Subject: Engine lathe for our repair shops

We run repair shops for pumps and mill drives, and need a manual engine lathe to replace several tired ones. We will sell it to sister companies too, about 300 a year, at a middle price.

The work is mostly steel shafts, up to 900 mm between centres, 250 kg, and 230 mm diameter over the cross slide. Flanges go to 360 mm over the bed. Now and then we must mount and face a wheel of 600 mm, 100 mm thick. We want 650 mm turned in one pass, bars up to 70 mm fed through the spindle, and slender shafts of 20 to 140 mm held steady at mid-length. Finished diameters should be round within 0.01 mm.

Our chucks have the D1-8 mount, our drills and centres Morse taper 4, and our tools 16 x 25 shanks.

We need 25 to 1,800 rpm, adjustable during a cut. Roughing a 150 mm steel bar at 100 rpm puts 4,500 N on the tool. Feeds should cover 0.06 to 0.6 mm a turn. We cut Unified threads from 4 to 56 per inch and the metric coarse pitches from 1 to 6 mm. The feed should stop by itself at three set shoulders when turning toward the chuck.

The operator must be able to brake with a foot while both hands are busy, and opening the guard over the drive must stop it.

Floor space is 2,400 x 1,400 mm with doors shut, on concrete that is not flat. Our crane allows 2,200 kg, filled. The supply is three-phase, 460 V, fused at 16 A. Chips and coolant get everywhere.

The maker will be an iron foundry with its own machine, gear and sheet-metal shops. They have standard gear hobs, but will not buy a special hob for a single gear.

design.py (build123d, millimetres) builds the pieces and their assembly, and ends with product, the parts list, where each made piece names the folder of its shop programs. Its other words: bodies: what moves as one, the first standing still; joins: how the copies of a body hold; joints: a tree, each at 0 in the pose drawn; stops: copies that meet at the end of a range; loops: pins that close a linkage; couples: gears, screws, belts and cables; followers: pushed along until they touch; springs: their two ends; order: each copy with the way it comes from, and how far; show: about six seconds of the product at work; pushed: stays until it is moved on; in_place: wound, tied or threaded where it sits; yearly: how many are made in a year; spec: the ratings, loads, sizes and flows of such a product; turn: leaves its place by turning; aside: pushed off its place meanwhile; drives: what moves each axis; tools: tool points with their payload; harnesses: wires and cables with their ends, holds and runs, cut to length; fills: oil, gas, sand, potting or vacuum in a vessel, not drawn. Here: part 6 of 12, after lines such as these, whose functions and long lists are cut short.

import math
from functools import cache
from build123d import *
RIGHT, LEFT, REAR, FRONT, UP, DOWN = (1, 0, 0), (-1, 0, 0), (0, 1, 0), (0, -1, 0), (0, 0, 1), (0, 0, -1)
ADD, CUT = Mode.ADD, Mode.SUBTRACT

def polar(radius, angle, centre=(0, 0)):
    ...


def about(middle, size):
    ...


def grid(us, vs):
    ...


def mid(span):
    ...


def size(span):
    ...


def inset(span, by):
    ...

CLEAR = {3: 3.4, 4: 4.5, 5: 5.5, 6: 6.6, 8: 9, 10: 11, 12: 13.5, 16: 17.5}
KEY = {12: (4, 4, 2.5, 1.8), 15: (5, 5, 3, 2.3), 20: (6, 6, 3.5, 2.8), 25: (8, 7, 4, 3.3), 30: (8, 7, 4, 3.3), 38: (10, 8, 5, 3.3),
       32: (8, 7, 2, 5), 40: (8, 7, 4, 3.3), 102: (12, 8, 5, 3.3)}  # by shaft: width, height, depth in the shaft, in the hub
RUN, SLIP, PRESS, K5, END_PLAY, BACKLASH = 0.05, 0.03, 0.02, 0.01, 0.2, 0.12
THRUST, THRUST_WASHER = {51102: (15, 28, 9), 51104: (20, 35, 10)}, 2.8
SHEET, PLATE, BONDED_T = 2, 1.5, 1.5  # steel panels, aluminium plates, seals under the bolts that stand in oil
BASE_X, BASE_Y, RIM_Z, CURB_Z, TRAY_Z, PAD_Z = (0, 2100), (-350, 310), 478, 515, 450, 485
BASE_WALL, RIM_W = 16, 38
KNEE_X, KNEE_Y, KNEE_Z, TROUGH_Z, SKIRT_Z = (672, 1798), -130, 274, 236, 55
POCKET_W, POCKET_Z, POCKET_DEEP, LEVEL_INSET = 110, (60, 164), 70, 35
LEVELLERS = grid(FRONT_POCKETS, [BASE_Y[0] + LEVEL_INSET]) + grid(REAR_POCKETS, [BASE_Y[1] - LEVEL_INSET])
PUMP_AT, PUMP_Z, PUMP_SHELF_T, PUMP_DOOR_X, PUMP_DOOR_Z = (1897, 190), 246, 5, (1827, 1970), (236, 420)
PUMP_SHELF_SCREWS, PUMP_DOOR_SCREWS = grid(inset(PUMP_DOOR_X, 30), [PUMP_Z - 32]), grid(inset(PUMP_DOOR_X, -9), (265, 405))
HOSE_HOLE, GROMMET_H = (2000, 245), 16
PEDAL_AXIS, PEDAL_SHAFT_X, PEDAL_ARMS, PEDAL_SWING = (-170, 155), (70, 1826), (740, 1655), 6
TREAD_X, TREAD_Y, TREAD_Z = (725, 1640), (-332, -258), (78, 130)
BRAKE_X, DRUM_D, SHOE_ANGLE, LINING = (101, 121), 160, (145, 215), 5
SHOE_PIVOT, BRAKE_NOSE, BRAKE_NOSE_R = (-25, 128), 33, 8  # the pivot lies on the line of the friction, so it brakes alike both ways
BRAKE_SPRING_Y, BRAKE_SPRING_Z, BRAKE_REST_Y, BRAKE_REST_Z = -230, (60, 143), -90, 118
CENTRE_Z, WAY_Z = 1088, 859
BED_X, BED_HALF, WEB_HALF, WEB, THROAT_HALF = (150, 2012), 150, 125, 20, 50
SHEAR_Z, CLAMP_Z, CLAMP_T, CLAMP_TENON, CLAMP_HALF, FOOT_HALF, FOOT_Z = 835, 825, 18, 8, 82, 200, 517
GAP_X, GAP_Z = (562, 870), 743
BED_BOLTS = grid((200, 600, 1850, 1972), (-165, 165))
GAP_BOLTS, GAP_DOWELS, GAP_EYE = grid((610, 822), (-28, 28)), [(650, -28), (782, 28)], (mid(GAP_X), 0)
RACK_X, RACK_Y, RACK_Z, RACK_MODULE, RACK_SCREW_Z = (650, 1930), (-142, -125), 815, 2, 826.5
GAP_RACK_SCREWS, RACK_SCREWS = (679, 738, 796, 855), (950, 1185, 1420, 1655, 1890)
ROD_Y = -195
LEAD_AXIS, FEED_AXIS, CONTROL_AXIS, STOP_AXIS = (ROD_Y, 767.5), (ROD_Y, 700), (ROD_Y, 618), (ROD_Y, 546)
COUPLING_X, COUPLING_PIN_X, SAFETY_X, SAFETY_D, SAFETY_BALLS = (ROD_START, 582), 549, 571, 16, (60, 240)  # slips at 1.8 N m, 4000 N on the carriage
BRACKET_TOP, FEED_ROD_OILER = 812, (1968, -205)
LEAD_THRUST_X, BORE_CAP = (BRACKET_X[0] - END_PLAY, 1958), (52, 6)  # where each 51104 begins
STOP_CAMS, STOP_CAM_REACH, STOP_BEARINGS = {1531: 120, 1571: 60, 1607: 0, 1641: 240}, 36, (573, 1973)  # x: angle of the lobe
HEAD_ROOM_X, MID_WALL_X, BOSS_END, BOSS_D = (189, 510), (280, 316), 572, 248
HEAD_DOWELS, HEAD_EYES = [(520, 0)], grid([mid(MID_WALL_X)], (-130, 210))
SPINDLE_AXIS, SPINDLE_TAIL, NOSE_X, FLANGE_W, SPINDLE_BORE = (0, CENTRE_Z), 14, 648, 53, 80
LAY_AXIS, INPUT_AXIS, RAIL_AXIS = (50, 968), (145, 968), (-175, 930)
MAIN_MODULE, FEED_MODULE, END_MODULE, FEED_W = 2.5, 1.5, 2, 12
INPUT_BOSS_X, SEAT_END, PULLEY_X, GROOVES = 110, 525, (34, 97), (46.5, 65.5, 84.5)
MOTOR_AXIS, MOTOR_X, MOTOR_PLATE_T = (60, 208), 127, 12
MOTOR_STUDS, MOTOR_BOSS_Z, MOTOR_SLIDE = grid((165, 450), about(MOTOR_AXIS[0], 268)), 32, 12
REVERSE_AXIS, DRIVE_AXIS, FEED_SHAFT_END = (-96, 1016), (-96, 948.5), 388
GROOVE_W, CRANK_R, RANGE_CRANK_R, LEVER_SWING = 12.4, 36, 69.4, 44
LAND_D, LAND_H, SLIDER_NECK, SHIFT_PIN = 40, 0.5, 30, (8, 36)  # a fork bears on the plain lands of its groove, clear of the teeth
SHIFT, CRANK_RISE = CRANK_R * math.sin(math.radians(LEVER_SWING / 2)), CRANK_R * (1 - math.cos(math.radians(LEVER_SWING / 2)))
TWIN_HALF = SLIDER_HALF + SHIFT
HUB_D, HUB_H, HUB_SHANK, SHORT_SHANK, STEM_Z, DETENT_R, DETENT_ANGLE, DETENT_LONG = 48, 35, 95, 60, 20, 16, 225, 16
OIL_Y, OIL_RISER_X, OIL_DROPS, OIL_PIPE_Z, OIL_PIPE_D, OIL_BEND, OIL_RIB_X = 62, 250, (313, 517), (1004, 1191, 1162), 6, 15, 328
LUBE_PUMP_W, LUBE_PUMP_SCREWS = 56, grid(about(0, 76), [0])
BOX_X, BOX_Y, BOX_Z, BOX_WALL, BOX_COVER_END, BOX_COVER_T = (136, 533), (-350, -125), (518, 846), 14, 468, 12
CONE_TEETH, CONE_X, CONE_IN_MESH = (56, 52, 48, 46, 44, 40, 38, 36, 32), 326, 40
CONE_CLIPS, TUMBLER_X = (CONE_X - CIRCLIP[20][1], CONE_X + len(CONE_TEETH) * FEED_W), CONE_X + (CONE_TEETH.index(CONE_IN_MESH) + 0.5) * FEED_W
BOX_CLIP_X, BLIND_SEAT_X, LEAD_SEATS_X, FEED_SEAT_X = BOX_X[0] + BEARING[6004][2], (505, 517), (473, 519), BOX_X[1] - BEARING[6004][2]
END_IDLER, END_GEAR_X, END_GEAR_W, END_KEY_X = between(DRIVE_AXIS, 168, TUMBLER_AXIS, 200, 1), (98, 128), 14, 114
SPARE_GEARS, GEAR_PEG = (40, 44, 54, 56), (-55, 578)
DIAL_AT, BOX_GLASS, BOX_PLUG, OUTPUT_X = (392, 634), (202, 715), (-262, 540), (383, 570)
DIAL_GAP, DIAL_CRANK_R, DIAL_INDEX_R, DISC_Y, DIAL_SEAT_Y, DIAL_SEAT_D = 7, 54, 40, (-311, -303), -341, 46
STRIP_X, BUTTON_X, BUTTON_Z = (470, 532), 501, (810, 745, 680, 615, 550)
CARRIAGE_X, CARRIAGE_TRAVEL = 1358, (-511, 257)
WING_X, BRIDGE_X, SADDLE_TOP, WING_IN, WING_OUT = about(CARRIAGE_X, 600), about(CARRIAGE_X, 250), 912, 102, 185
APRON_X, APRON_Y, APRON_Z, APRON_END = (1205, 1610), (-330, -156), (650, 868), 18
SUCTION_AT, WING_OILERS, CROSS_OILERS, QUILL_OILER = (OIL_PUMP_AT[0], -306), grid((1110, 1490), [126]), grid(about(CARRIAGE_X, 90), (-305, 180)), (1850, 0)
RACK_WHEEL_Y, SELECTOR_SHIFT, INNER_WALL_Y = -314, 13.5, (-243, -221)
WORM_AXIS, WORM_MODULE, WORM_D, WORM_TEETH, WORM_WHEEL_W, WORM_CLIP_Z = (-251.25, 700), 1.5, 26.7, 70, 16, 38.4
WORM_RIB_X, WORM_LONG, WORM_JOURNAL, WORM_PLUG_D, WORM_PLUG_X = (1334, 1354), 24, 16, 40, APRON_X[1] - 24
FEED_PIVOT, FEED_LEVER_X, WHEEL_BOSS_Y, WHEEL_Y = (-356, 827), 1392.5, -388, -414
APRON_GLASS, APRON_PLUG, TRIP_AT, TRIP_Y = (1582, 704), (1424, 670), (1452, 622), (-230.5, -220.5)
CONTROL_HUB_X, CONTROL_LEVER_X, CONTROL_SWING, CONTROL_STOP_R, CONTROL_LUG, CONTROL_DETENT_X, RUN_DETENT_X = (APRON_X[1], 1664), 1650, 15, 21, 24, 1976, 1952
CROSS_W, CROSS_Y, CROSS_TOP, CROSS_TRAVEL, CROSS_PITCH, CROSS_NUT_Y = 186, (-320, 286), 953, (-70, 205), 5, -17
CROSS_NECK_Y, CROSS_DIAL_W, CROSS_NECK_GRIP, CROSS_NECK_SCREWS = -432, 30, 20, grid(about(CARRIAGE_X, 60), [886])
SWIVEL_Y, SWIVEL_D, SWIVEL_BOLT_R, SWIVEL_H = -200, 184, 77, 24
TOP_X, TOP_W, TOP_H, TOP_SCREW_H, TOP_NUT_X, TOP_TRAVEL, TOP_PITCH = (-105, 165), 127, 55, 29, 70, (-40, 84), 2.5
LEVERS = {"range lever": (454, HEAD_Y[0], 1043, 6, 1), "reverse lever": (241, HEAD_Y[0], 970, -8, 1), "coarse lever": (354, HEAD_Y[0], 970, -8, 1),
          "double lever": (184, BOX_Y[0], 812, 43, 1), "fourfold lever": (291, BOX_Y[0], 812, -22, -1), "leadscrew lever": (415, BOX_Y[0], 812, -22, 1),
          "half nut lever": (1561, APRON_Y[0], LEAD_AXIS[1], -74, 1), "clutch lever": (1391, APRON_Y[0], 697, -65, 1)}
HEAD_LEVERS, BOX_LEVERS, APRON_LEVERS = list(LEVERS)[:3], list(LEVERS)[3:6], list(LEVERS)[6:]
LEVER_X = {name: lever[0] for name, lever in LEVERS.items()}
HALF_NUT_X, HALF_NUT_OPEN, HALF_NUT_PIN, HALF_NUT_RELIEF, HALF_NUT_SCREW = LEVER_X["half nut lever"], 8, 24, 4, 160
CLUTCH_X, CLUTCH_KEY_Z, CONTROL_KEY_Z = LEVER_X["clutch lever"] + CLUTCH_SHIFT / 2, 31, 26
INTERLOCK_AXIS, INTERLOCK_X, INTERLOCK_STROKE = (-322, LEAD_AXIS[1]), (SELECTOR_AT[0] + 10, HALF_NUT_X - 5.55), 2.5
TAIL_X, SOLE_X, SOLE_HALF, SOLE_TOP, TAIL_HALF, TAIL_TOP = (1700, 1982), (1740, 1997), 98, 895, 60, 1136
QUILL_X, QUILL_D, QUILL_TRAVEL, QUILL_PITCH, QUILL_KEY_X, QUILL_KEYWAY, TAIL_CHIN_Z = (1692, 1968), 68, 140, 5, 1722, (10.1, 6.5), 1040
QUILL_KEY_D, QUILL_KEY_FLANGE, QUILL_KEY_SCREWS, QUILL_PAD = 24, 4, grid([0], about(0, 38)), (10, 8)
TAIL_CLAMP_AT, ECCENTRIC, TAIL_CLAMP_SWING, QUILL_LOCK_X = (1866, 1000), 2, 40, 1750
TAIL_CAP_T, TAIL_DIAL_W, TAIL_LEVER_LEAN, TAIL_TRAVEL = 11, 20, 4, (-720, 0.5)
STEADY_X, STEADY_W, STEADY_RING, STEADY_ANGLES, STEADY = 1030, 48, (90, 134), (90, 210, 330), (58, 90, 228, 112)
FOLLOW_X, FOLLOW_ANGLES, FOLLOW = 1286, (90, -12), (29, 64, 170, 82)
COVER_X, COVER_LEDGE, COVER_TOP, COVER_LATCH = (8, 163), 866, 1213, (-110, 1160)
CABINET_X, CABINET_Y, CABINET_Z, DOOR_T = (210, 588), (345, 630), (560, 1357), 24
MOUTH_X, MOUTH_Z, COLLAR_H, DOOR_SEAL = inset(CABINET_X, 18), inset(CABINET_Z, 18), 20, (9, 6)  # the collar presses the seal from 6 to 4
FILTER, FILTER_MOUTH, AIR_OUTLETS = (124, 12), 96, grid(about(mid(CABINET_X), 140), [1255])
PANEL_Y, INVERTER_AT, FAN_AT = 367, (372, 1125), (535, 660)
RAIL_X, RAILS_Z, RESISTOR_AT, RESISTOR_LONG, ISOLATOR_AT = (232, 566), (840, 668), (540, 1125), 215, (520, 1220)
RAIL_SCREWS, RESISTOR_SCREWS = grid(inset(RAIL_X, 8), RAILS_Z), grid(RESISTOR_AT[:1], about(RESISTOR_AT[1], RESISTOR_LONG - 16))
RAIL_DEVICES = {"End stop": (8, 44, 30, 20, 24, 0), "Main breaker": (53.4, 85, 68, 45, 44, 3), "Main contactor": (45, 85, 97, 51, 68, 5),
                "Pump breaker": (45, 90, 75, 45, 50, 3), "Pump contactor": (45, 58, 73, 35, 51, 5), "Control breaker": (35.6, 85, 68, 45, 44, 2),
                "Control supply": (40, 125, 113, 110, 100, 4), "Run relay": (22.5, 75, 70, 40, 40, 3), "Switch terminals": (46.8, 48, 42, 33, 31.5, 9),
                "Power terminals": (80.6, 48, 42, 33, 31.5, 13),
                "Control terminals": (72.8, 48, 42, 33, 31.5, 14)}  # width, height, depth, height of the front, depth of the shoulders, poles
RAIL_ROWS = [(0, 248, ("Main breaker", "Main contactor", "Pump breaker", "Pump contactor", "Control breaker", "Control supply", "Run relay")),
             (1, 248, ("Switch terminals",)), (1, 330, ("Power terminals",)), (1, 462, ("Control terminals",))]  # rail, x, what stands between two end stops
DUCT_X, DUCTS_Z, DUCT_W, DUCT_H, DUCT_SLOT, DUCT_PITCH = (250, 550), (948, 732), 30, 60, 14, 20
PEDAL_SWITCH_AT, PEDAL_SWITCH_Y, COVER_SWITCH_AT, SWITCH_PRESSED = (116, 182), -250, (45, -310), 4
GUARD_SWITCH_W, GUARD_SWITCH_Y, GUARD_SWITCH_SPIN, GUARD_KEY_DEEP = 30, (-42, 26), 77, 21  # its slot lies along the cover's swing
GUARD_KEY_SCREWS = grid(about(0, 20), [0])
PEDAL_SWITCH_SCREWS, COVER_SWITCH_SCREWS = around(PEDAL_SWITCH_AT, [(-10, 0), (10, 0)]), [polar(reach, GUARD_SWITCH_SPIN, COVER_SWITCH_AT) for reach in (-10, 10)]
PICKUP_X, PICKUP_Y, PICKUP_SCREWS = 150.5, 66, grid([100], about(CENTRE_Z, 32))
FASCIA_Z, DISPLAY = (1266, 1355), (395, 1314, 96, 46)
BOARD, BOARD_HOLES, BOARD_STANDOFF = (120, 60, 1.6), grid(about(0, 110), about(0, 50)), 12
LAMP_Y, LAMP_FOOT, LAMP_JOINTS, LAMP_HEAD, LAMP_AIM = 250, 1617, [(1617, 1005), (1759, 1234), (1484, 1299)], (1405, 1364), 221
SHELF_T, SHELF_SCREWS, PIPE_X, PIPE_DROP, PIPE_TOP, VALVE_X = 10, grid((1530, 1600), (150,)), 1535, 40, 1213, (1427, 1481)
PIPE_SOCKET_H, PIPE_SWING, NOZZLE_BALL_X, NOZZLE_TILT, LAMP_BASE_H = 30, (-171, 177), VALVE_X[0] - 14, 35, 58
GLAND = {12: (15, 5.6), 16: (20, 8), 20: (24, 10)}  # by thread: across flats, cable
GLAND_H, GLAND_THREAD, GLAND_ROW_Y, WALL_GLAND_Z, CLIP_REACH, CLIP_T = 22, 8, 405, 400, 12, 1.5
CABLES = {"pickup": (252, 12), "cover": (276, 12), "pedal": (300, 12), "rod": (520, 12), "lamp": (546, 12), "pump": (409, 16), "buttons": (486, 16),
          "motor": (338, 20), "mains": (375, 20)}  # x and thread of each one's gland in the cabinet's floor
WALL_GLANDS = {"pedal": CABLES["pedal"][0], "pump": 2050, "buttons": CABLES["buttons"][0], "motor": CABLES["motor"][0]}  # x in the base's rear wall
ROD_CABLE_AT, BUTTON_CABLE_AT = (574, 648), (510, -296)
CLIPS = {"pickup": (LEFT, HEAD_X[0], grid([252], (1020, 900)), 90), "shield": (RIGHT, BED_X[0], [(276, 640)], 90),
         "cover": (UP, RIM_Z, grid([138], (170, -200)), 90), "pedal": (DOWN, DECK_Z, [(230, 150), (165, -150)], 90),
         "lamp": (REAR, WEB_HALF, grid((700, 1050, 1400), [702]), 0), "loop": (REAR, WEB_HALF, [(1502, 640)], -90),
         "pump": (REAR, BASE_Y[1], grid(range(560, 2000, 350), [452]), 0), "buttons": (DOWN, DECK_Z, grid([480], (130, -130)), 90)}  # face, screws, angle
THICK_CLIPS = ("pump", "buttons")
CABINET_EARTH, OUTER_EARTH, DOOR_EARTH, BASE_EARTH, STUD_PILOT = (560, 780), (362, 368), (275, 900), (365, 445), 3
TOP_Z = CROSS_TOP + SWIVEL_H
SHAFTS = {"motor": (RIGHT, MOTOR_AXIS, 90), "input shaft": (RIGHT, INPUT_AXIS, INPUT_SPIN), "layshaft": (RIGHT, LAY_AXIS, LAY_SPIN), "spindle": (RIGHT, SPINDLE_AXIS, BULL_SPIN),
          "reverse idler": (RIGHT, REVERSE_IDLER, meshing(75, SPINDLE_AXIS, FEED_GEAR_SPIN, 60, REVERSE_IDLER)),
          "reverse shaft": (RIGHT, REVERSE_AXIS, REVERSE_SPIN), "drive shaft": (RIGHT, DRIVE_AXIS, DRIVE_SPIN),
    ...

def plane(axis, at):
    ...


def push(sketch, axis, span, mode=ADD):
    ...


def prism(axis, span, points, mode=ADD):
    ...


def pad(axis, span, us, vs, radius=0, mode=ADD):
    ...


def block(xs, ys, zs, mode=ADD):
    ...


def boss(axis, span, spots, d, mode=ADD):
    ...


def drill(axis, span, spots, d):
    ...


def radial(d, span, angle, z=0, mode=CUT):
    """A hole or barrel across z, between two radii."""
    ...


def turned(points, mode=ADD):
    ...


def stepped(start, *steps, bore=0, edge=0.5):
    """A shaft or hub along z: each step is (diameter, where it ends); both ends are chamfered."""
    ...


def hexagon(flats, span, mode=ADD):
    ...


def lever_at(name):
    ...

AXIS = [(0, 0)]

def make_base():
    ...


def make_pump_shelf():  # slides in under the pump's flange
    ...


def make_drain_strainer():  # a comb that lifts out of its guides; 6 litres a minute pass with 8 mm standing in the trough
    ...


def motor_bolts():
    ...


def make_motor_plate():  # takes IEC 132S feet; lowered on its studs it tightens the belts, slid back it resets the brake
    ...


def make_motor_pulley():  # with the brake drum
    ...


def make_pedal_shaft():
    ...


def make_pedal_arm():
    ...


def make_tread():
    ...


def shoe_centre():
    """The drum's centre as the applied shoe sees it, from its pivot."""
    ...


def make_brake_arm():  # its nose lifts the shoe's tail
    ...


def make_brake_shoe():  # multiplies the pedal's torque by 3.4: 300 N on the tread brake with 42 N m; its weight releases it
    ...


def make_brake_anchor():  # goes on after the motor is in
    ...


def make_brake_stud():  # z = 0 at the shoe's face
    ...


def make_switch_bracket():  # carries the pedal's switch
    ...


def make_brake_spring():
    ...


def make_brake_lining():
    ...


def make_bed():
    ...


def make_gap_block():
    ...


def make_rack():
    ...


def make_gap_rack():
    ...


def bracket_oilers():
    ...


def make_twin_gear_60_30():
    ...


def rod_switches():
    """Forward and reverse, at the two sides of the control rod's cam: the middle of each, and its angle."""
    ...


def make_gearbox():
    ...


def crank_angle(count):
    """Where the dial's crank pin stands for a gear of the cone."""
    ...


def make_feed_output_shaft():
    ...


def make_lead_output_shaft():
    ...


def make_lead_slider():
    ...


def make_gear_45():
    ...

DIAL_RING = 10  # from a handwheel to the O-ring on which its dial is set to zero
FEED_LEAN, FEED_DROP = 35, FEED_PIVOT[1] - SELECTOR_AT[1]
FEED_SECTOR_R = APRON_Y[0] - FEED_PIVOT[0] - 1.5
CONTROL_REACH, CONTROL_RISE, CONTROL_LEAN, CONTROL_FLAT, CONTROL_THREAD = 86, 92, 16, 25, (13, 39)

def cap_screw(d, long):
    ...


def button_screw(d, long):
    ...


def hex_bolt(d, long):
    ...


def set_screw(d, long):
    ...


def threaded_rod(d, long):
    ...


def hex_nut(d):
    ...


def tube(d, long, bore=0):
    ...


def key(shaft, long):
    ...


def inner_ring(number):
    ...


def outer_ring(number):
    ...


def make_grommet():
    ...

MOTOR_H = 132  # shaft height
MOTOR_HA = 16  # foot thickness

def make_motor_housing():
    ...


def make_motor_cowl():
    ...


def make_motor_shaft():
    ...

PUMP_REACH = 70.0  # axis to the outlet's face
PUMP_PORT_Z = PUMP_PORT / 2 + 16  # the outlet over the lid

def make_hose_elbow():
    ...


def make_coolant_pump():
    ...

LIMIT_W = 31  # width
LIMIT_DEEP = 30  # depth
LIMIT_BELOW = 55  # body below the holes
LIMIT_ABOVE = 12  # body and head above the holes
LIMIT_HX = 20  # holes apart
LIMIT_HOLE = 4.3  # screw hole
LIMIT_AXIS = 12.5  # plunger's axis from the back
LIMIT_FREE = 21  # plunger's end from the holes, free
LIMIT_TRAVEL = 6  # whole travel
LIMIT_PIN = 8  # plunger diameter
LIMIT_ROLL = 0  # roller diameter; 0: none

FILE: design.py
@cache
def make_limit_body():
    with BuildPart() as body:
        with Locations((0, -LIMIT_BELOW, 0)):
            Box(LIMIT_W, LIMIT_BELOW + LIMIT_ABOVE, LIMIT_DEEP, align=(Align.CENTER, Align.MIN, Align.MIN))
        fillet(body.edges().filter_by(Axis.Z), 2)
        with GridLocations(LIMIT_HX, 1, 2, 1):
            Cylinder(LIMIT_HOLE / 2, 3 * LIMIT_DEEP, mode=Mode.SUBTRACT)
        with Locations(Location((0, LIMIT_ABOVE, LIMIT_AXIS), (90, 0, 0))):
            Cylinder(LIMIT_PIN / 2 + 0.1, 2 * (LIMIT_TRAVEL + 9), mode=Mode.SUBTRACT)
        with Locations((0, -LIMIT_BELOW / 2 - 3, LIMIT_DEEP)):
            Box(LIMIT_W - 3, LIMIT_BELOW - 12, 1, mode=Mode.SUBTRACT)  # lid
    return body.part

@cache
def make_guard_switch():  # the key forces its contacts open as it leaves, and no finger or blade can close them
    head = GUARD_SWITCH_Y[1]
    with BuildPart() as body:
        pad("z", (0, GUARD_SWITCH_W), about(0, GUARD_SWITCH_W), GUARD_SWITCH_Y, 2)
        drill("z", (0, GUARD_SWITCH_W), grid(about(0, LIMIT_HX), [0]), LIMIT_HOLE)
        block(about(0, 4.5), (head - GUARD_KEY_DEEP - 3, head), about(GUARD_SWITCH_W / 2, 16), CUT)
    return body.part


def make_guard_key():  # z = 0 on the cover
    long = (COVER_SWITCH_AT[0] - COVER_X[0] - SHEET) / math.sin(math.radians(GUARD_SWITCH_SPIN)) - GUARD_SWITCH_Y[1] + GUARD_KEY_DEEP
    lean = Rot(0, GUARD_SWITCH_SPIN - 90, 0)
    with BuildPart() as tongue:
        pad("z", (0, 4), about(0, 30), about(0, 14), 2)
        with Locations(lean * Pos(0, 0, long / 2 + 1)):
            Box(2.5, 14, long - 2)
        with Locations(lean * Pos(0, 0, long - 7)):
            Box(2.5, 7, 7, mode=CUT)
        drill("z", (0, 4), GUARD_KEY_SCREWS, 4)
    return tongue.part


def make_limit_plunger():
    end = LIMIT_FREE - LIMIT_ROLL * 0.6
    with BuildPart() as plunger:
        with Locations(Location((0, end, LIMIT_AXIS), (90, 0, 0))):
            Cylinder(LIMIT_PIN / 2, end - LIMIT_ABOVE + 8, align=(Align.CENTER, Align.CENTER, Align.MIN))
        if LIMIT_ROLL:
            with Locations((0, LIMIT_FREE - LIMIT_ROLL / 2, LIMIT_AXIS)):
                Cylinder(LIMIT_ROLL / 2, 4)
    return plunger.part


MICRO_L = 27.8  # body length
MICRO_H = 15.9  # body height
MICRO_T = 10.3  # body thickness
MICRO_HOLE = 3.1  # mounting holes
MICRO_HX = 22.2  # holes' distance along the body
MICRO_HY = 10.3  # holes' distance across the body
MICRO_PLUNGER = 6.3  # plunger's place along the body, from its middle
MICRO_FREE = 10.75  # plunger's top above the body's middle, free
MICRO_TAB = 4.8  # width of the push-on terminals
MICRO_TAB_T = 0.5  # terminals' thickness
MICRO_TAB_L = 8  # terminals' length


@cache
def make_micro_body():
    mid = MICRO_T / 2
    with BuildPart() as body:
        with Locations((0, 0, mid)):
            Box(MICRO_L, MICRO_H, MICRO_T)
        fillet(body.edges().filter_by(Axis.Z), 1)
        with Locations(*[(s * MICRO_HX / 2, -s * MICRO_HY / 2, mid) for s in (-1, 1)]):
            Cylinder(MICRO_HOLE / 2, MICRO_T, mode=Mode.SUBTRACT)
        with Locations((0, 0, MICRO_T)):
            Box(14, 8, 0.5, mode=Mode.SUBTRACT)  # the sunk field for the ratings
        with Locations(Location((MICRO_PLUNGER, MICRO_H / 2, mid), (90, 0, 0))):
            Cylinder(1.7, 12, mode=Mode.SUBTRACT)
        with Locations((-9, -MICRO_H / 2 - MICRO_TAB_L / 2 + 0.5, mid)):
            Box(MICRO_TAB_T, MICRO_TAB_L + 1, MICRO_TAB)  # common
        with Locations(*[(MICRO_L / 2 + MICRO_TAB_L / 2 - 0.5, y, mid) for y in (4.5, -1.5)]):
            Box(MICRO_TAB_L + 1, MICRO_TAB_T, MICRO_TAB)  # normally closed, normally open
        with Locations(Location((-9, -MICRO_H / 2 - MICRO_TAB_L + 3, mid), (0, 90, 0))):
            Cylinder(0.8, 3, mode=Mode.SUBTRACT)
        with Locations(Location((MICRO_L / 2 + MICRO_TAB_L - 3, 1.5, mid), (90, 0, 0))):
            Cylinder(0.8, 9, mode=Mode.SUBTRACT)
    return body.part


@cache
def make_micro_plunger():
    with BuildPart() as plunger:
        with Locations(Location((MICRO_PLUNGER, MICRO_FREE, MICRO_T / 2), (90, 0, 0))):
            Cylinder(1.6, 6, align=(Align.CENTER, Align.CENTER, Align.MIN))
        fillet(plunger.edges().group_by(Axis.Y)[-1], 1)
    return plunger.part


PICKUP_D = 12  # thread
PICKUP_PITCH = 1  # pitch
PICKUP_L = 60  # length in all
PICKUP_LT = 42  # threaded length
PICKUP_CAP = 0  # plastic nose that must stand free of metal; 0: flush
PICKUP_AF = 17  # nuts, across flats
PICKUP_NUT = 4  # nut's thickness
PICKUP_AT = 8  # front nut's back face, from the sensing face
PICKUP_GRIP = 3  # bracket's thickness, as drawn
PICKUP_PLUG = 12  # plug's thread


def make_pickup_barrel():
    with BuildPart() as barrel:
        Cylinder(PICKUP_D / 2 - 0.7 * PICKUP_PITCH, PICKUP_L - 9, align=(Align.CENTER, Align.CENTER, Align.MAX))
        with Locations((0, 0, -PICKUP_CAP)):
            Cylinder(PICKUP_D / 2, PICKUP_LT - PICKUP_CAP, align=(Align.CENTER, Align.CENTER, Align.MAX))
        with Locations((0, 0, -PICKUP_L)):
            Cylinder(PICKUP_PLUG / 2, 10, align=(Align.CENTER, Align.CENTER, Align.MIN))
            Cylinder(PICKUP_PLUG / 2 - 1.2, 6, align=(Align.CENTER, Align.CENTER, Align.MIN), mode=Mode.SUBTRACT)  # the plug's mouth
            with PolarLocations(2.5, 4, 45):
                Cylinder(0.5, 7, align=(Align.CENTER, Align.CENTER, Align.MIN))
    return barrel.part


def make_pickup_nuts():
    with BuildPart() as nuts:
        for z in (-PICKUP_AT, -PICKUP_AT - PICKUP_GRIP - PICKUP_NUT):
            with BuildSketch(Plane.XY.offset(z)):
                RegularPolygon(PICKUP_AF / 2, 6, major_radius=False)
                Circle(PICKUP_D / 2, mode=Mode.SUBTRACT)
            extrude(amount=PICKUP_NUT)
    return nuts.part


ISOLATOR_A = 64  # front plate, square
ISOLATOR_PLATE = 6  # front plate thickness
ISOLATOR_E = 48  # fixing holes apart, both ways
ISOLATOR_SCREW = 4  # fixing screw
ISOLATOR_CENTRE = 12  # panel hole for the shaft
ISOLATOR_PANEL = 2  # panel thickness that it is drawn for
ISOLATOR_B = 58  # switch body, square
ISOLATOR_BASE = 22  # depth of the indexing part behind the panel
ISOLATOR_STAGE = 12.8  # depth of one contact stage
ISOLATOR_STAGES = 2  # stages, two contacts each
ISOLATOR_GRIP = 44  # knob's grip length
ISOLATOR_KNOB_D = 38  # knob's disc
ISOLATOR_KNOB_H = 26  # knob height above the plate
ISOLATOR_ANGLES = [0, 60]  # knob angles of the positions, clockwise from the top


def make_isolator_plate():
    with BuildPart() as plate:
        with Locations((0, 0, ISOLATOR_PLATE / 2)):
            Box(ISOLATOR_A, ISOLATOR_A, ISOLATOR_PLATE)
        fillet(plate.edges().filter_by(Axis.Z), 3)
        fillet(plate.edges().group_by(Axis.Z)[-1], 1)
        with Locations((0, 0, ISOLATOR_PLATE)):
            Cylinder(ISOLATOR_KNOB_D / 2 + 0.5, 3, mode=Mode.SUBTRACT)  # the knob's seat
            for a in ISOLATOR_ANGLES:  # a mark for each position
                with Locations(Location((0, 0, 0), (0, 0, -a))):
                    with Locations((0, ISOLATOR_KNOB_D / 2 + 2.8, 0)):
                        Box(1, 3, 0.8, mode=Mode.SUBTRACT)
        Cylinder(ISOLATOR_CENTRE / 2 - 1, 4 * ISOLATOR_PLATE, mode=Mode.SUBTRACT)
        with GridLocations(ISOLATOR_E, ISOLATOR_E, 2, 2):
            Cylinder(ISOLATOR_SCREW / 2 + 0.1, 4 * ISOLATOR_PLATE, mode=Mode.SUBTRACT)
            with Locations((0, 0, ISOLATOR_PLATE)):
                Cylinder(ISOLATOR_SCREW + 0.1, 5, mode=Mode.SUBTRACT)
    return plate.part


def make_isolator_body():
    with BuildPart() as body:
        with Locations((0, 0, -ISOLATOR_PANEL - ISOLATOR_BASE / 2)):
            Box(ISOLATOR_B, ISOLATOR_B, ISOLATOR_BASE)
        fillet(body.edges().filter_by(Axis.Z), 4)
        for k in range(ISOLATOR_STAGES):
            z = -ISOLATOR_PANEL - ISOLATOR_BASE - k * ISOLATOR_STAGE
            with BuildSketch(Plane.XY.offset(z)):
                RectangleRounded(ISOLATOR_B - 3, ISOLATOR_B - 3, 2)
            extrude(amount=-0.6)
            with BuildSketch(Plane.XY.offset(z - 0.6)):
                RectangleRounded(ISOLATOR_B, ISOLATOR_B - 3, 2)
            extrude(amount=0.6 - ISOLATOR_STAGE)
            with Locations(*[(x * ISOLATOR_B / 2, y * ISOLATOR_B / 4, z - ISOLATOR_STAGE / 2) for x in (-1, 1) for y in (-1, 1)]):
                Box(9, 0.2 * ISOLATOR_B, ISOLATOR_STAGE - 2.6, mode=Mode.SUBTRACT)  # room for the wires
        with BuildSketch(Plane.XY.offset(-ISOLATOR_PANEL - ISOLATOR_BASE - ISOLATOR_STAGES * ISOLATOR_STAGE)):
            RectangleRounded(ISOLATOR_B - 6, ISOLATOR_B - 6, 3)
        extrude(amount=-2)
        with Locations((0, 0, -ISOLATOR_PANEL)):
            Cylinder(ISOLATOR_CENTRE / 2 - 2, 2 * ISOLATOR_PLATE + 1, mode=Mode.SUBTRACT)  # the shaft's socket
            with GridLocations(ISOLATOR_E, ISOLATOR_E, 2, 2):
                Cylinder(ISOLATOR_SCREW / 2 + 0.03, 24, mode=Mode.SUBTRACT)  # threads for the fixing screws, 12 deep
    return body.part


def make_isolator_knob():
    with BuildPart() as knob:
        with Locations((0, 0, ISOLATOR_PLATE + 1)):
            Cylinder(ISOLATOR_KNOB_D / 2, 4.6)
        with BuildSketch(Plane.XY.offset(ISOLATOR_PLATE + 3)):
            SlotOverall(ISOLATOR_GRIP, 0.27 * ISOLATOR_KNOB_D, rotation=90)
        extrude(amount=ISOLATOR_KNOB_H - 3, taper=3)
        fillet(knob.edges().group_by(Axis.Z)[-1], 1)
        with Locations((0, 0.3 * ISOLATOR_GRIP, ISOLATOR_PLATE + ISOLATOR_KNOB_H)):
            Box(1.2, 0.3 * ISOLATOR_GRIP, 0.8, mode=Mode.SUBTRACT)  # pointer line
        with Locations((0, 0, -ISOLATOR_PANEL / 2)):
            Cylinder(ISOLATOR_CENTRE / 2 - 2.1, 2 * ISOLATOR_PLATE + ISOLATOR_PANEL)  # shaft into the switch
    return knob.part


def lip_seal(shaft, outside, wide=7):
    r, rim = shaft / 2, outside / 2
    wall = min(2, (rim - r) / 3.5)
    with BuildPart() as seal:
        turned([(r + 0.5, 0), (rim, 0), (rim, wide), (rim - wall, wide), (rim - wall, 2), (r + wall + 1, 2), (r + wall + 1, wide - 1), (r + 1, wide - 1), (r, wide - 2)])
    return seal.part


@cache
def o_ring(bore, cord):
    with BuildPart() as ring:
        Torus((bore + cord) / 2, cord / 2)
    return ring.part


def make_lube_pump():  # its spigot keeps the layshaft's bearing in
    with BuildPart() as pump:
        boss("z", (-22, 0), AXIS, 47 - RUN)
        pad("z", (0, 8), about(0, 92), about(0, 36), 12)
        pad("z", (0, 46), about(0, LUBE_PUMP_W), about(0, LUBE_PUMP_W), 6)
        drill("z", (-22, -20), AXIS, 41)
        drill("z", (-20, 20), AXIS, 12)
        drill("z", (0, 8), LUBE_PUMP_SCREWS, CLEAR[6])
        for side, x in ((-1, OIL_Y - LAY_AXIS[0]), (1, 0)):
            drill("y", (side * 18, side * LUBE_PUMP_W / 2), [(x, MID_WALL_X[0] - OIL_RISER_X)], 10)
    return pump.part


def make_lube_pump_shaft():
    with BuildPart() as shaft:
        boss("z", (-21.5, 19.9), AXIS, 12 - RUN)
        block(about(0, 11), about(0, 4), (-27.5, -21.5))
    return shaft.part


def make_pipe_union():
    with BuildPart() as union:
        stepped(-8, (10, 20))
        hexagon(14, (0, 5))
        hexagon(12, (9, 20))
        drill("z", (-8, 8), AXIS, 4)
        drill("z", (8, 20), AXIS, OIL_PIPE_D)
    return union.part


def make_oil_strainer():
    with BuildPart() as strainer:
        stepped(-8, (10, 0), (14, 16), (36, 48), edge=1)
        hexagon(17, (0, 8))
        drill("z", (-8, 18), AXIS, 6)
        drill("z", (18, 46), AXIS, 33)
        for angle in range(0, 180, 30):
            for z in (24, 32, 40):
                radial(4, about(0, 38), angle, z)
    return strainer.part


def make_filler_plug():
    with BuildPart() as plug:
        stepped(-11, (20, 0), (28, 5))
        hexagon(10, (-1, 5), CUT)
        drill("z", (-11, 0), AXIS, 2)
    return plug.part


@cache
def gland(d):
    flats, cable = GLAND[d]
    with BuildPart() as body:
        stepped(-GLAND_THREAD, (d, GLAND_H))
        hexagon(flats, (0, 4))
        hexagon(flats, (8, GLAND_H - 4))
        drill("z", (-GLAND_THREAD, GLAND_H), AXIS, cable)
    return body.part


@cache
def gland_nut(d):
    with BuildPart() as nut:
        hexagon(GLAND[d][0], (0, 3.5))
        drill("z", (0, 3.5), AXIS, d)
    return nut.part


@cache
def p_clip(cable):
    eye = [(CLIP_REACH, cable / 2 + CLIP_T)]
    with BuildPart() as clip:
        block(about(0, 12), (-6, CLIP_REACH), (0, CLIP_T))
        boss("x", about(0, 12), eye, cable + 2 * CLIP_T - 0.2)
        drill("x", about(0, 12), eye, cable)
        drill("z", (0, CLIP_T), AXIS, CLEAR[4])
    return clip.part


def make_small_grommet():
    with BuildPart() as bush:
        stepped(-10, (14, 0), (24, BOX_Z[0] - CURB_Z), bore=GLAND[16][1])
    return bush.part


@cache
def make_earth_stud():
    with BuildPart() as pin:
        stepped(-1.5, (STUD_PILOT - 0.2, 0), (13, 3), (6, 15))
    return pin.part


@cache
def make_duct():
    xs = about(0, size(DUCT_X))
    with BuildPart() as duct:
        block(xs, about(0, DUCT_W), (0, DUCT_H))
        for side in (-1, 1):
            block(xs, (side * (DUCT_W / 2 - 1), side * (DUCT_W / 2 + 0.6)), (DUCT_H - 2, DUCT_H))
        block(xs, about(0, DUCT_W - 3), (1.5, DUCT_H), CUT)
        with BuildSketch() as slots:
            with Locations((0, DUCT_H / 2 + 8)):
                with GridLocations(DUCT_PITCH, 1, size(DUCT_X) // DUCT_PITCH, 1):
                    Rectangle(DUCT_SLOT, DUCT_H)
        push(slots.sketch, "y", about(0, DUCT_W + 2), CUT)
        drill("z", (0, 1.5), grid(inset(xs, 30), [0]), CLEAR[4])
    return duct.part


@cache
def make_duct_lid():
    half = [(DUCT_W / 2 + u, v) for u, v in ((1.8, 1.2), (1.8, -4), (0.8, -4), (0.1, -2.1), (0.7, -2.1), (0.7, 0))]
    with BuildPart() as lid:
        prism("x", about(0, size(DUCT_X)), [*half, *[(-u, v) for u, v in half[::-1]]])
    return lid.part


@cache
def make_rail():  # top hat 35 x 7.5
    half = [(12.5, 1), (12.5, 7.5), (17.5, 7.5), (17.5, 6.5), (13.5, 6.5), (13.5, 0)]
    with BuildPart() as rail:
        prism("x", about(0, size(RAIL_X)), [*half, *[(-u, v) for u, v in half[::-1]]])
        drill("z", (0, 1), grid(about(0, size(inset(RAIL_X, 8))), [0]), CLEAR[4])
    return rail.part


@cache
def rail_device(name):
    wide, high, deep, front, shoulder, poles = RAIL_DEVICES[name]
    xs, face = (0, wide), 7.5
    with BuildPart() as case:
        block(xs, about(0, high), (2, face + shoulder))
        block(xs, about(0, front), (2, face + deep))
        block(xs, about(0, 32), (2, face), CUT)
        block(xs, about(0, 35.2), (face - 1.2, face), CUT)
        for side in (-1, 1) if poles else ():  # wire entries
            drill("y", about(side * high / 2, 16), [(wide * (k + 0.5) / poles, face + 0.55 * shoulder) for k in range(poles)], min(0.7 * wide / poles, 7))
    return case.part


def make_braking_resistor():
    with BuildPart() as resistor:
        pad("z", (0, 2), about(0, 36), about(0, RESISTOR_LONG), 3)
        pad("y", about(0, RESISTOR_LONG - 35), about(0, 40), (0, 20), 2)
        drill("z", (0, 2), [(0, z - RESISTOR_AT[1]) for _, z in RESISTOR_SCREWS], CLEAR[4])
    return resistor.part


FAN_S = 120  # side of the square frame
FAN_T = 25  # depth of the frame
FAN_P = 105  # pitch of the four screw holes
FAN_HOLE = 4.3  # screw hole
FAN_FL = 4  # thickness of each of the two flanges
FAN_BORE = 115.6  # air duct's inner diameter
FAN_HUB = 42  # rotor hub's diameter
FAN_BLADES = 7  # blades
FAN_ARMS = 4  # struts that hold the motor
FAN_ARM = 3.4  # depth of the struts
FAN_WIRE = 1.5  # lead's outer diameter


def make_fan_frame():
    with BuildPart() as frame:
        with BuildSketch(Plane.XY, Plane.XY.offset(FAN_T - FAN_FL)):
            RectangleRounded(FAN_S, FAN_S, (FAN_S - FAN_P) * 0.42)
        extrude(amount=FAN_FL)
        with Locations((0, 0, FAN_T / 2)):
            Cylinder(FAN_S / 2 - 0.2, FAN_T)
            Cylinder(FAN_BORE / 2, FAN_T, mode=Mode.SUBTRACT)
        with Locations((0, 0, FAN_ARM / 2)):
            Cylinder(FAN_HUB / 2, FAN_ARM)  # motor's base, with the circuit board inside
        reach = (FAN_BORE + 1 - FAN_HUB) / 2 + 1
        for k in range(FAN_ARMS):
            with Locations(Location((0, 0, 0), (0, 0, 360 / FAN_ARMS * k - 90)) * Location((FAN_HUB / 2 - 1 + reach / 2, 0, FAN_ARM / 2))):
                Box(reach, 2 * FAN_WIRE + 1.4, FAN_ARM)
        with Locations(*[(x, y, FAN_T / 2) for x in (-FAN_P / 2, FAN_P / 2) for y in (-FAN_P / 2, FAN_P / 2)]):
            Cylinder(FAN_HOLE / 2, FAN_T, mode=Mode.SUBTRACT)
        with Locations((0, -FAN_HUB / 2 + 1 - FAN_S / 2, FAN_WIRE / 2)):
            Box(2 * FAN_WIRE + 0.1, FAN_S, FAN_WIRE + 0.1, mode=Mode.SUBTRACT)  # the leads' channel, out through the flange
    return frame.part


def make_fan_leads():
    start, end = -FAN_HUB / 2 + 0.9, -FAN_S / 2 - 12  # the first 12 mm of about 300
    with BuildPart() as leads:
        with Locations(*[Location((x, (start + end) / 2, FAN_WIRE / 2), (90, 0, 0)) for x in (-FAN_WIRE / 2, FAN_WIRE / 2)]):
            Cylinder(FAN_WIRE / 2 - 0.02, start - end)
    return leads.part


def make_fan_rotor():
    low, high = FAN_ARM + 0.4, FAN_T - 0.5
    tall, tip = high - low - 0.8, FAN_BORE / 2 - 0.012 * FAN_S - 0.1
    with BuildPart() as blade:
        for r, lean in ((FAN_HUB / 2 - 0.6, 48), (tip + 2, 28)):
            c, s = math.cos(math.radians(lean)), math.sin(math.radians(lean))
            half = tall / s / 2 * 0.94
            with BuildSketch(Plane((r, 0, (low + high) / 2), (0, c, s), (1, 0, 0))):
                with BuildLine():
                    ThreePointArc((-half, 0), (0, half * 0.14 + 0.5 + FAN_S / 150), (half, 0))
                    ThreePointArc((half, 0), (0, half * 0.14), (-half, 0))
                make_face()
        loft()
        with Locations((0, 0, (low + high) / 2)):
            Cylinder(tip, high - low, mode=Mode.INTERSECT)
    with BuildPart() as rotor:
        with Locations((0, 0, (low + high) / 2)):
            Cylinder(FAN_HUB / 2, high - low)
        fillet(rotor.edges().group_by(Axis.Z)[-1], FAN_HUB * 0.04)
        for k in range(FAN_BLADES):
            add(blade.part.rotate(Axis.Z, 360 / FAN_BLADES * k))
    return rotor.part


# ---- Placing
def put(way, at, spot, spin=0):
    """Stands a piece on a sketch's plane: its z along way, its x at an angle in the sketch."""
    face = plane("xyz"[[abs(c) for c in way].index(1)], at)
    return Plane(face.from_local_coords(spot), x_dir=face.from_local_coords(polar(1, spin)) - face.origin, z_dir=way).location


def on(shaft, at, way=None):
    own_way, spot, spin = SHAFTS[shaft]
    return put(way or own_way, at, spot, spin)


def spoke(radius, angle=180, z=0):
    """On a radius, with z outward."""
    return Rot(0, 0, angle) * Pos(radius, 0, z) * Rot(0, 90, 0)


def in_seat(shaft):
    return Pos(shaft / 2 - KEY[shaft][2], 0, 0)


def lever(name):
    return put(FRONT, LEVERS[name][1], lever_at(name), LEVERS[name][3])


def lever_axis(name):
    """Points so that the lever swings forward from where it stands."""
    return put(REAR if LEVERS[name][4] > 0 else FRONT, LEVERS[name][1], lever_at(name))


def lever_crank(name):
    middle = {"reverse lever": 90, "coarse lever": 90}.get(name, -90)
    shank = SHORT_SHANK if name == "clutch lever" else HUB_SHANK
    return put(FRONT, LEVERS[name][1] + shank, lever_at(name), middle + LEVERS[name][4] * LEVER_SWING / 2)


def crank_screw(name):
    if name == "half nut lever":
        return put(FRONT, APRON_Y[0] + HUB_SHANK, lever_at(name)) * spoke(16, HALF_NUT_SCREW, 6)
    return lever_crank(name) * spoke(16, 180, 6)


def slider_x(name):
    return (lever_crank(name) * Pos(CRANK_R, 0)).position.X


def shift_pin(name):
    return lever_crank(name) * Pos(CRANK_R, 0, 12 - SHIFT_PIN[1])


def fork(name):
    way, shaft = (LEFT, LEAD_AXIS) if name in BOX_LEVERS else (RIGHT, REVERSE_AXIS)
    return put(way, slider_x(name), shaft, 180) * Pos(0, CRANK_RISE / 2)


def detent(name):
    if name == "control rod":
        return put(UP, CONTROL_AXIS[1] - 10.2, (CONTROL_DETENT_X, ROD_Y))
    if name == "stop rod":
        return put(DOWN, STOP_AXIS[1] + 12.8, (STOP_BEARINGS[1], ROD_Y))
    return lever(name) * Pos(*polar(DETENT_R, DETENT_ANGLE), 0.3) * Rot(180, 0, 0)


def steady(radius, angle):
    return put(RIGHT, STEADY_X, SPINDLE_AXIS) * spoke(radius, angle) * Rot(0, 0, 180)


def follow(radius, angle):
    return put(RIGHT, FOLLOW_X, SPINDLE_AXIS) * spoke(radius, angle)


def on_compound(x=0, y=0, z=0):
    return Pos(CARRIAGE_X + x, SWIVEL_Y + y, TOP_Z + z)


def button(k, spin=0):
    return put(FRONT, BOX_Y[0] - SHEET, (BUTTON_X, BUTTON_Z[k]), spin)


def on_rail(name):
    """The left side of a device, on its rail."""
    rail, start, names = next(row for row in RAIL_ROWS if name in row[2])
    return put(REAR, PANEL_Y + 3, (start + sum(RAIL_DEVICES[n][0] for n in ("End stop", *names[:names.index(name)])), RAILS_Z[rail]))


def end_stops():
    return [on_rail(name) * Pos(x, 0) for _, _, names in RAIL_ROWS for name, x in ((names[0], -RAIL_DEVICES["End stop"][0]), (names[-1], RAIL_DEVICES[names[-1]][0]))]


def floor_glands(d):
    return {name: put(DOWN, CABINET_Z[0], (x, GLAND_ROW_Y), 30) for name, (x, thread) in CABLES.items() if thread == d}


def glands(d):
    """All glands of one size: those in the cabinet's floor, then those in the base and the bed."""
    walls = {name: put(REAR, BASE_Y[1], (x, WALL_GLAND_Z)) for name, x in WALL_GLANDS.items()} | {"rod": put(REAR, WEB_HALF, ROD_CABLE_AT)}
    return floor_glands(d) | {f"{name} wall": place for name, place in walls.items() if CABLES[name][1] == d}


def clips(thick):
    return {f"{name} {k}": put(way, at, spot, spin) for name, (way, at, spots, spin) in CLIPS.items() if (name in THICK_CLIPS) == thick for k, spot in enumerate(spots, 1)}


def plunger(switch, at=(0, LIMIT_FREE, LIMIT_AXIS)):
    """On a switch's plunger, with z the way that it is pressed."""
    return switch * Pos(*at) * Rot(90, 0, 0)


MOTOR_Z = MOTOR_AXIS[1] - MOTOR_H
REVERSE_STUD_X, CROSS_STUD_Y = LEVER_X["reverse lever"] + TWIN_HALF - 1, RACK_WHEEL_Y + 2 * SELECTOR_SHIFT + 0.9
SELECTOR_Y, WORM_WHEEL_Y, CROSS_WHEEL_Y = RACK_WHEEL_Y + SELECTOR_SHIFT, WORM_AXIS[0] - WORM_WHEEL_W / 2, CROSS_NECK_Y - END_PLAY - CROSS_DIAL_W
TOP_END, TOP_WHEEL_X, TAIL_WHEEL_X = CARRIAGE_X + TOP_X[1], CARRIAGE_X + TOP_X[1] + 32 + END_PLAY, TAIL_X[1] + TAIL_CAP_T + END_PLAY + TAIL_DIAL_W
STOP_KNOBS = inset(STOP_BEARINGS, 26 + END_PLAY)
MOTOR_PLACE, DIAL_PLACE = put(UP, MOTOR_Z, (MOTOR_X, MOTOR_AXIS[0]), 180), put(FRONT, BOX_Y[0] - DIAL_GAP, DIAL_AT)
DIAL_CRANK = put(FRONT, DISC_Y[1], polar(DIAL_CRANK_R, crank_angle(CONE_IN_MESH), DIAL_AT))
PUMP_OUTLET = put(RIGHT, PUMP_AT[0] + PUMP_REACH, (PUMP_AT[1], PUMP_Z + PUMP_PORT_Z), 90)
PEDAL_SWITCH, COVER_SWITCH = put(REAR, PEDAL_SWITCH_Y, PEDAL_SWITCH_AT), put(UP, CURB_Z, COVER_SWITCH_AT, GUARD_SWITCH_SPIN)
ROD_SWITCHES, PICKUP = [put(RIGHT, BOX_X[1], *place) for place in rod_switches()], put(FRONT, PICKUP_Y, (PICKUP_X, CENTRE_Z), 30)
FEED_STEM = Pos(FEED_LEVER_X, *FEED_PIVOT) * Rot(180 - FEED_LEAN, 0, 0)
CONTROL_LEVER = Pos(CONTROL_LEVER_X, *CONTROL_AXIS) * Rot(0, CONTROL_LEAN, 0)
HALF_NUTS = [Pos(HALF_NUT_X, *LEAD_AXIS) * Rot(0, turn, 0) * Pos(0, 0, HALF_NUT_OPEN) for turn in (0, 180)]
LUBE_PUMP, DISPLAY_BOARD = put(LEFT, MID_WALL_X[0], LAY_AXIS), put(FRONT, CABINET_Y[0] + BOARD_STANDOFF + BOARD[2], DISPLAY[:2])
IDLERS = [on("tumbler idler", TUMBLER_X), on("reverse idler", REVERSE_STUD_X - 5.1), on("cross idler", CROSS_STUD_Y + 5.1)]
EARTH_STUDS = [put(RIGHT, CABINET_X[0] + SHEET, CABINET_EARTH), put(DOWN, CABINET_Z[0], OUTER_EARTH), put(FRONT, CABINET_Y[1] + DOOR_T, DOOR_EARTH)]
ALL_CLIPS = clips(False) | clips(True)
LAMP_WRIST = put(FRONT, LAMP_Y, LAMP_JOINTS[2], LAMP_AIM)
SPARE_PLACES, FAN = [put(LEFT, BED_X[0] - k * size(END_GEAR_X), GEAR_PEG, -90) for k in range(len(SPARE_GEARS))], put(LEFT, CABINET_X[0] + SHEET + FAN_T, FAN_AT, 90)
CLUTCH, SLEEVE, TRIP = put(RIGHT, CLUTCH_X, FEED_AXIS, 90), put(RIGHT, APRON_X[0], FEED_AXIS), put(FRONT, TRIP_Y[1], TRIP_AT)
WORM_THRUSTS = [on("worm", WORM_RIB_X[1]), on("worm", WORM_PLUG_X, LEFT)]
LEAD_THRUSTS = [on("leadscrew", LEAD_THRUST_X[0] + THRUST[51104][2], LEFT), on("leadscrew", LEAD_THRUST_X[1])]
FILTERS = [put(LEFT, CABINET_X[0], FAN_AT, 180), *[put(REAR, CABINET_Y[1] + 2 + DOOR_T, spot, 180) for spot in AIR_OUTLETS]]
PIPE_SOCKET, NOZZLE_BALL = put(UP, SADDLE_TOP + SHELF_T, (PIPE_X, LAMP_Y), 120), Pos(NOZZLE_BALL_X, LAMP_Y, PIPE_TOP)
LAMP_BASE, MOUTH = Pos(LAMP_FOOT, LAMP_Y, SADDLE_TOP + SHELF_T), (mid(MOUTH_X), mid(MOUTH_Z))
QUILL_LOCK, FEED_DETENT = put(REAR, QUILL_D / 2 + QUILL_PAD[1] + 20, (QUILL_LOCK_X, CENTRE_Z), 20), put(FRONT, FEED_PIVOT[0] + FEED_SECTOR_R + 0.3, (FEED_LEVER_X, FEED_PIVOT[1]))
SAFETY_DETENTS = [put(RIGHT, SAFETY_X, FEED_AXIS) * spoke(-SAFETY_D / 2 - 0.27, angle + 180) for angle in SAFETY_BALLS]
RUN_DETENT, BALL_RIDING = Pos(RUN_DETENT_X - CONTROL_DETENT_X, 0, 0) * detent("control rod"), 1.28  # at off, its ball rides between its two dimples
DIAL_RINGS = [on("carriage wheel", WHEEL_Y + DIAL_RING), on("cross screw", CROSS_WHEEL_Y + DIAL_RING), on("compound screw", TOP_WHEEL_X - 1.35), on("quill screw", TAIL_WHEEL_X - DIAL_RING)]
OILERS = [*[put(REAR, -230, s) for s in bracket_oilers()], put(LEFT, APRON_X[1], INTERLOCK_AXIS), *[put(DOWN, SADDLE_TOP, s) for s in WING_OILERS],
          *[put(DOWN, CROSS_TOP, s) for s in CROSS_OILERS], put(DOWN, TAIL_TOP, QUILL_OILER), put(DOWN, BRACKET_TOP, FEED_ROD_OILER)]


if __name__ == "__main__":
    assembly = Compound(children=[
        # ---- Base, brake, motor and coolant pump
        Location() * make_base(),  # Base-1
        *[put(UP, 90, s) * hex_bolt(16, 90) for s in LEVELLERS],  # Levelling screw
        *[put(UP, POCKET_Z[0], s) * hex_nut(16) for s in LEVELLERS],  # Nut M16
        *[put(UP, 121, s) * threaded_rod(16, 115) for s in MOTOR_STUDS],  # Stud M16
        *[put(DOWN, MOTOR_Z - MOTOR_PLATE_T, s) * hex_nut(16) for s in MOTOR_STUDS],  # Nut M16
        Pos(0, 0, MOTOR_Z) * make_motor_plate(),  # Motor plate-1
        *[put(UP, MOTOR_Z, s) * hex_nut(16) for s in MOTOR_STUDS],  # Nut M16
        MOTOR_PLACE * make_motor_housing(),  # Motor housing-1
        MOTOR_PLACE * make_motor_cowl(),  # Motor cowl-1
        MOTOR_PLACE * make_motor_shaft(),  # Motor shaft-1
        *[put(UP, MOTOR_Z + MOTOR_HA, s) * hex_bolt(10, 25) for s in motor_bolts()[0::2]],  # Bolt M10x25
        *[put(UP, MOTOR_Z + MOTOR_HA, s) * hex_bolt(10, 25) for s in motor_bolts()[1::2]],  # Bolt M10x25
        Pos(mid(BRAKE_X), BRAKE_SPRING_Y, BRAKE_SPRING_Z[0]) * make_brake_spring(),  # Brake spring-1
        Pos(mid(BRAKE_X), *PEDAL_AXIS) * make_brake_arm(),  # Brake arm-1
        Location() * make_brake_anchor(),  # Brake anchor-1
        put(RIGHT, BRAKE_X[0], SHOE_PIVOT) * make_brake_stud(),  # Brake stud-1
        Pos(mid(BRAKE_X), *SHOE_PIVOT) * make_brake_shoe(),  # Brake shoe-1
        put(RIGHT, mid(BRAKE_X), SHOE_PIVOT) * Pos(*shoe_centre()) * Rot(0, 0, SHOE_ANGLE[0]) * make_brake_lining(),  # Brake lining-1

        *[Pos(x, *PEDAL_AXIS) * make_pedal_arm() for x in PEDAL_ARMS],  # Pedal arm
        Pos(TREAD_X[0], TREAD_Y[0], TREAD_Z[1]) * make_tread(),  # Tread-1
        on("pedal", PEDAL_SHAFT_X[0]) * make_pedal_shaft(),  # Pedal shaft-1
        on("pedal", mid(BRAKE_X)) * spoke(-27, 90) * tube(8, 50),  # Pin 8x50-1
        *[on("pedal", x) * spoke(-25, 90) * tube(8, 50) for x in PEDAL_ARMS],  # Pin 8x50
        Location() * make_switch_bracket(),  # Switch bracket-1
        PEDAL_SWITCH * make_limit_body(),  # Limit switch-1
        PEDAL_SWITCH * Pos(0, -SWITCH_PRESSED) * make_limit_plunger(),  # Limit plunger-1
        *[put(REAR, PEDAL_SWITCH_Y + LIMIT_DEEP, s) * cap_screw(4, 40) for s in PEDAL_SWITCH_SCREWS],  # Limit switch screw
        on("motor", PULLEY_X[0]) * make_motor_pulley(),  # Motor pulley-1
        Location() * make_pump_shelf(),  # Pump shelf-1
        put(UP, PUMP_Z, PUMP_AT) * make_coolant_pump(),  # Coolant pump-1
        *[put(REAR, BASE_Y[1] + PUMP_SHELF_T, s) * button_screw(6, 12) for s in PUMP_SHELF_SCREWS],  # Cover screw
        PUMP_OUTLET * make_hose_elbow(),  # Hose elbow-1
        put(UP, TRAY_Z, HOSE_HOLE) * make_grommet(),  # Grommet-1
        put(RIGHT, KNEE_X[1] - SHEET, (0, TROUGH_Z + BASE_WALL)) * make_drain_strainer(),  # Drain strainer-1

        # ---- Bed
        Location() * make_bed(),  # Bed-1
        *[put(UP, FOOT_Z - 16, s) * cap_screw(16, 45) for s in BED_BOLTS[0::2]],  # Bed bolt
        *[put(UP, FOOT_Z - 16, s) * cap_screw(16, 45) for s in BED_BOLTS[1::2]],  # Bed bolt
        Location() * make_gap_block(),  # Gap block-1
        *[put(UP, GAP_Z + 16, s) * cap_screw(12, 35) for s in GAP_BOLTS],  # Cap screw M12x35
        *[put(UP, GAP_Z - 18, s) * tube(10, 28) for s in GAP_DOWELS],  # Dowel
        *[put(UP, WAY_Z - 18, s) * tube(10, 28) for s in HEAD_DOWELS],  # Dowel
        Pos(GAP_X[1], RACK_Y[1], RACK_Z) * make_rack(),  # Rack-1
        Pos(RACK_X[0], RACK_Y[1], RACK_Z) * make_gap_rack(),  # Gap rack-1
        *[put(FRONT, RACK_Y[0] + 6, s) * cap_screw(6, 25) for s in grid(GAP_RACK_SCREWS + RACK_SCREWS, [RACK_SCREW_Z])],  # Cap screw M6x25

        # ---- Feed gearbox
        Location() * make_gearbox(),  # Gearbox-1
        on("feed rod", LEVER_X["fourfold lever"]) * make_twin_gear_60_30(),  # Twin gear 60 30-1
        on("feed rod", LEVER_X["leadscrew lever"] + TWIN_HALF - FEED_W) * make_gear_45(),  # Gear 45-1
        on("feed rod", BOX_X[0]) * make_feed_output_shaft(),  # Feed output shaft-1
        on("feed rod", LEVER_X["fourfold lever"]) * in_seat(20) * key(20, 56),  # Key 6x6x56-1
        on("feed rod", LEVER_X["leadscrew lever"] + TWIN_HALF) * in_seat(20) * key(20, 20),  # Key 6x6x20-1
        on("feed rod", BOX_X[0]) * outer_ring(6004),  # Bearing 6004 outer-1
        on("feed rod", BOX_X[0]) * inner_ring(6004),  # Bearing 6004 inner-1
        on("feed rod", FEED_SEAT_X) * outer_ring(6004),  # Bearing 6004 outer-2
        on("feed rod", FEED_SEAT_X) * inner_ring(6004),  # Bearing 6004 inner-2
        on("feed rod", LEVER_X["fourfold lever"]) * spoke(16) * set_screw(6, 6),  # Set screw M6x6-1
        on("feed rod", LEVER_X["leadscrew lever"] + TWIN_HALF + 6) * spoke(16) * set_screw(6, 6),  # Set screw M6x6-2
        on("leadscrew", slider_x("leadscrew lever")) * make_lead_slider(),  # Lead slider-1
        on("leadscrew", OUTPUT_X[0]) * make_lead_output_shaft(),  # Lead output shaft-1
        on("leadscrew", OUTPUT_X[0] + 44) * in_seat(20) * key(20, 56),  # Key 6x6x56-2
        on("leadscrew", LEAD_SEATS_X[0]) * outer_ring(6004),  # Bearing 6004 outer-3
        on("leadscrew", LEAD_SEATS_X[0]) * inner_ring(6004),  # Bearing 6004 inner-3
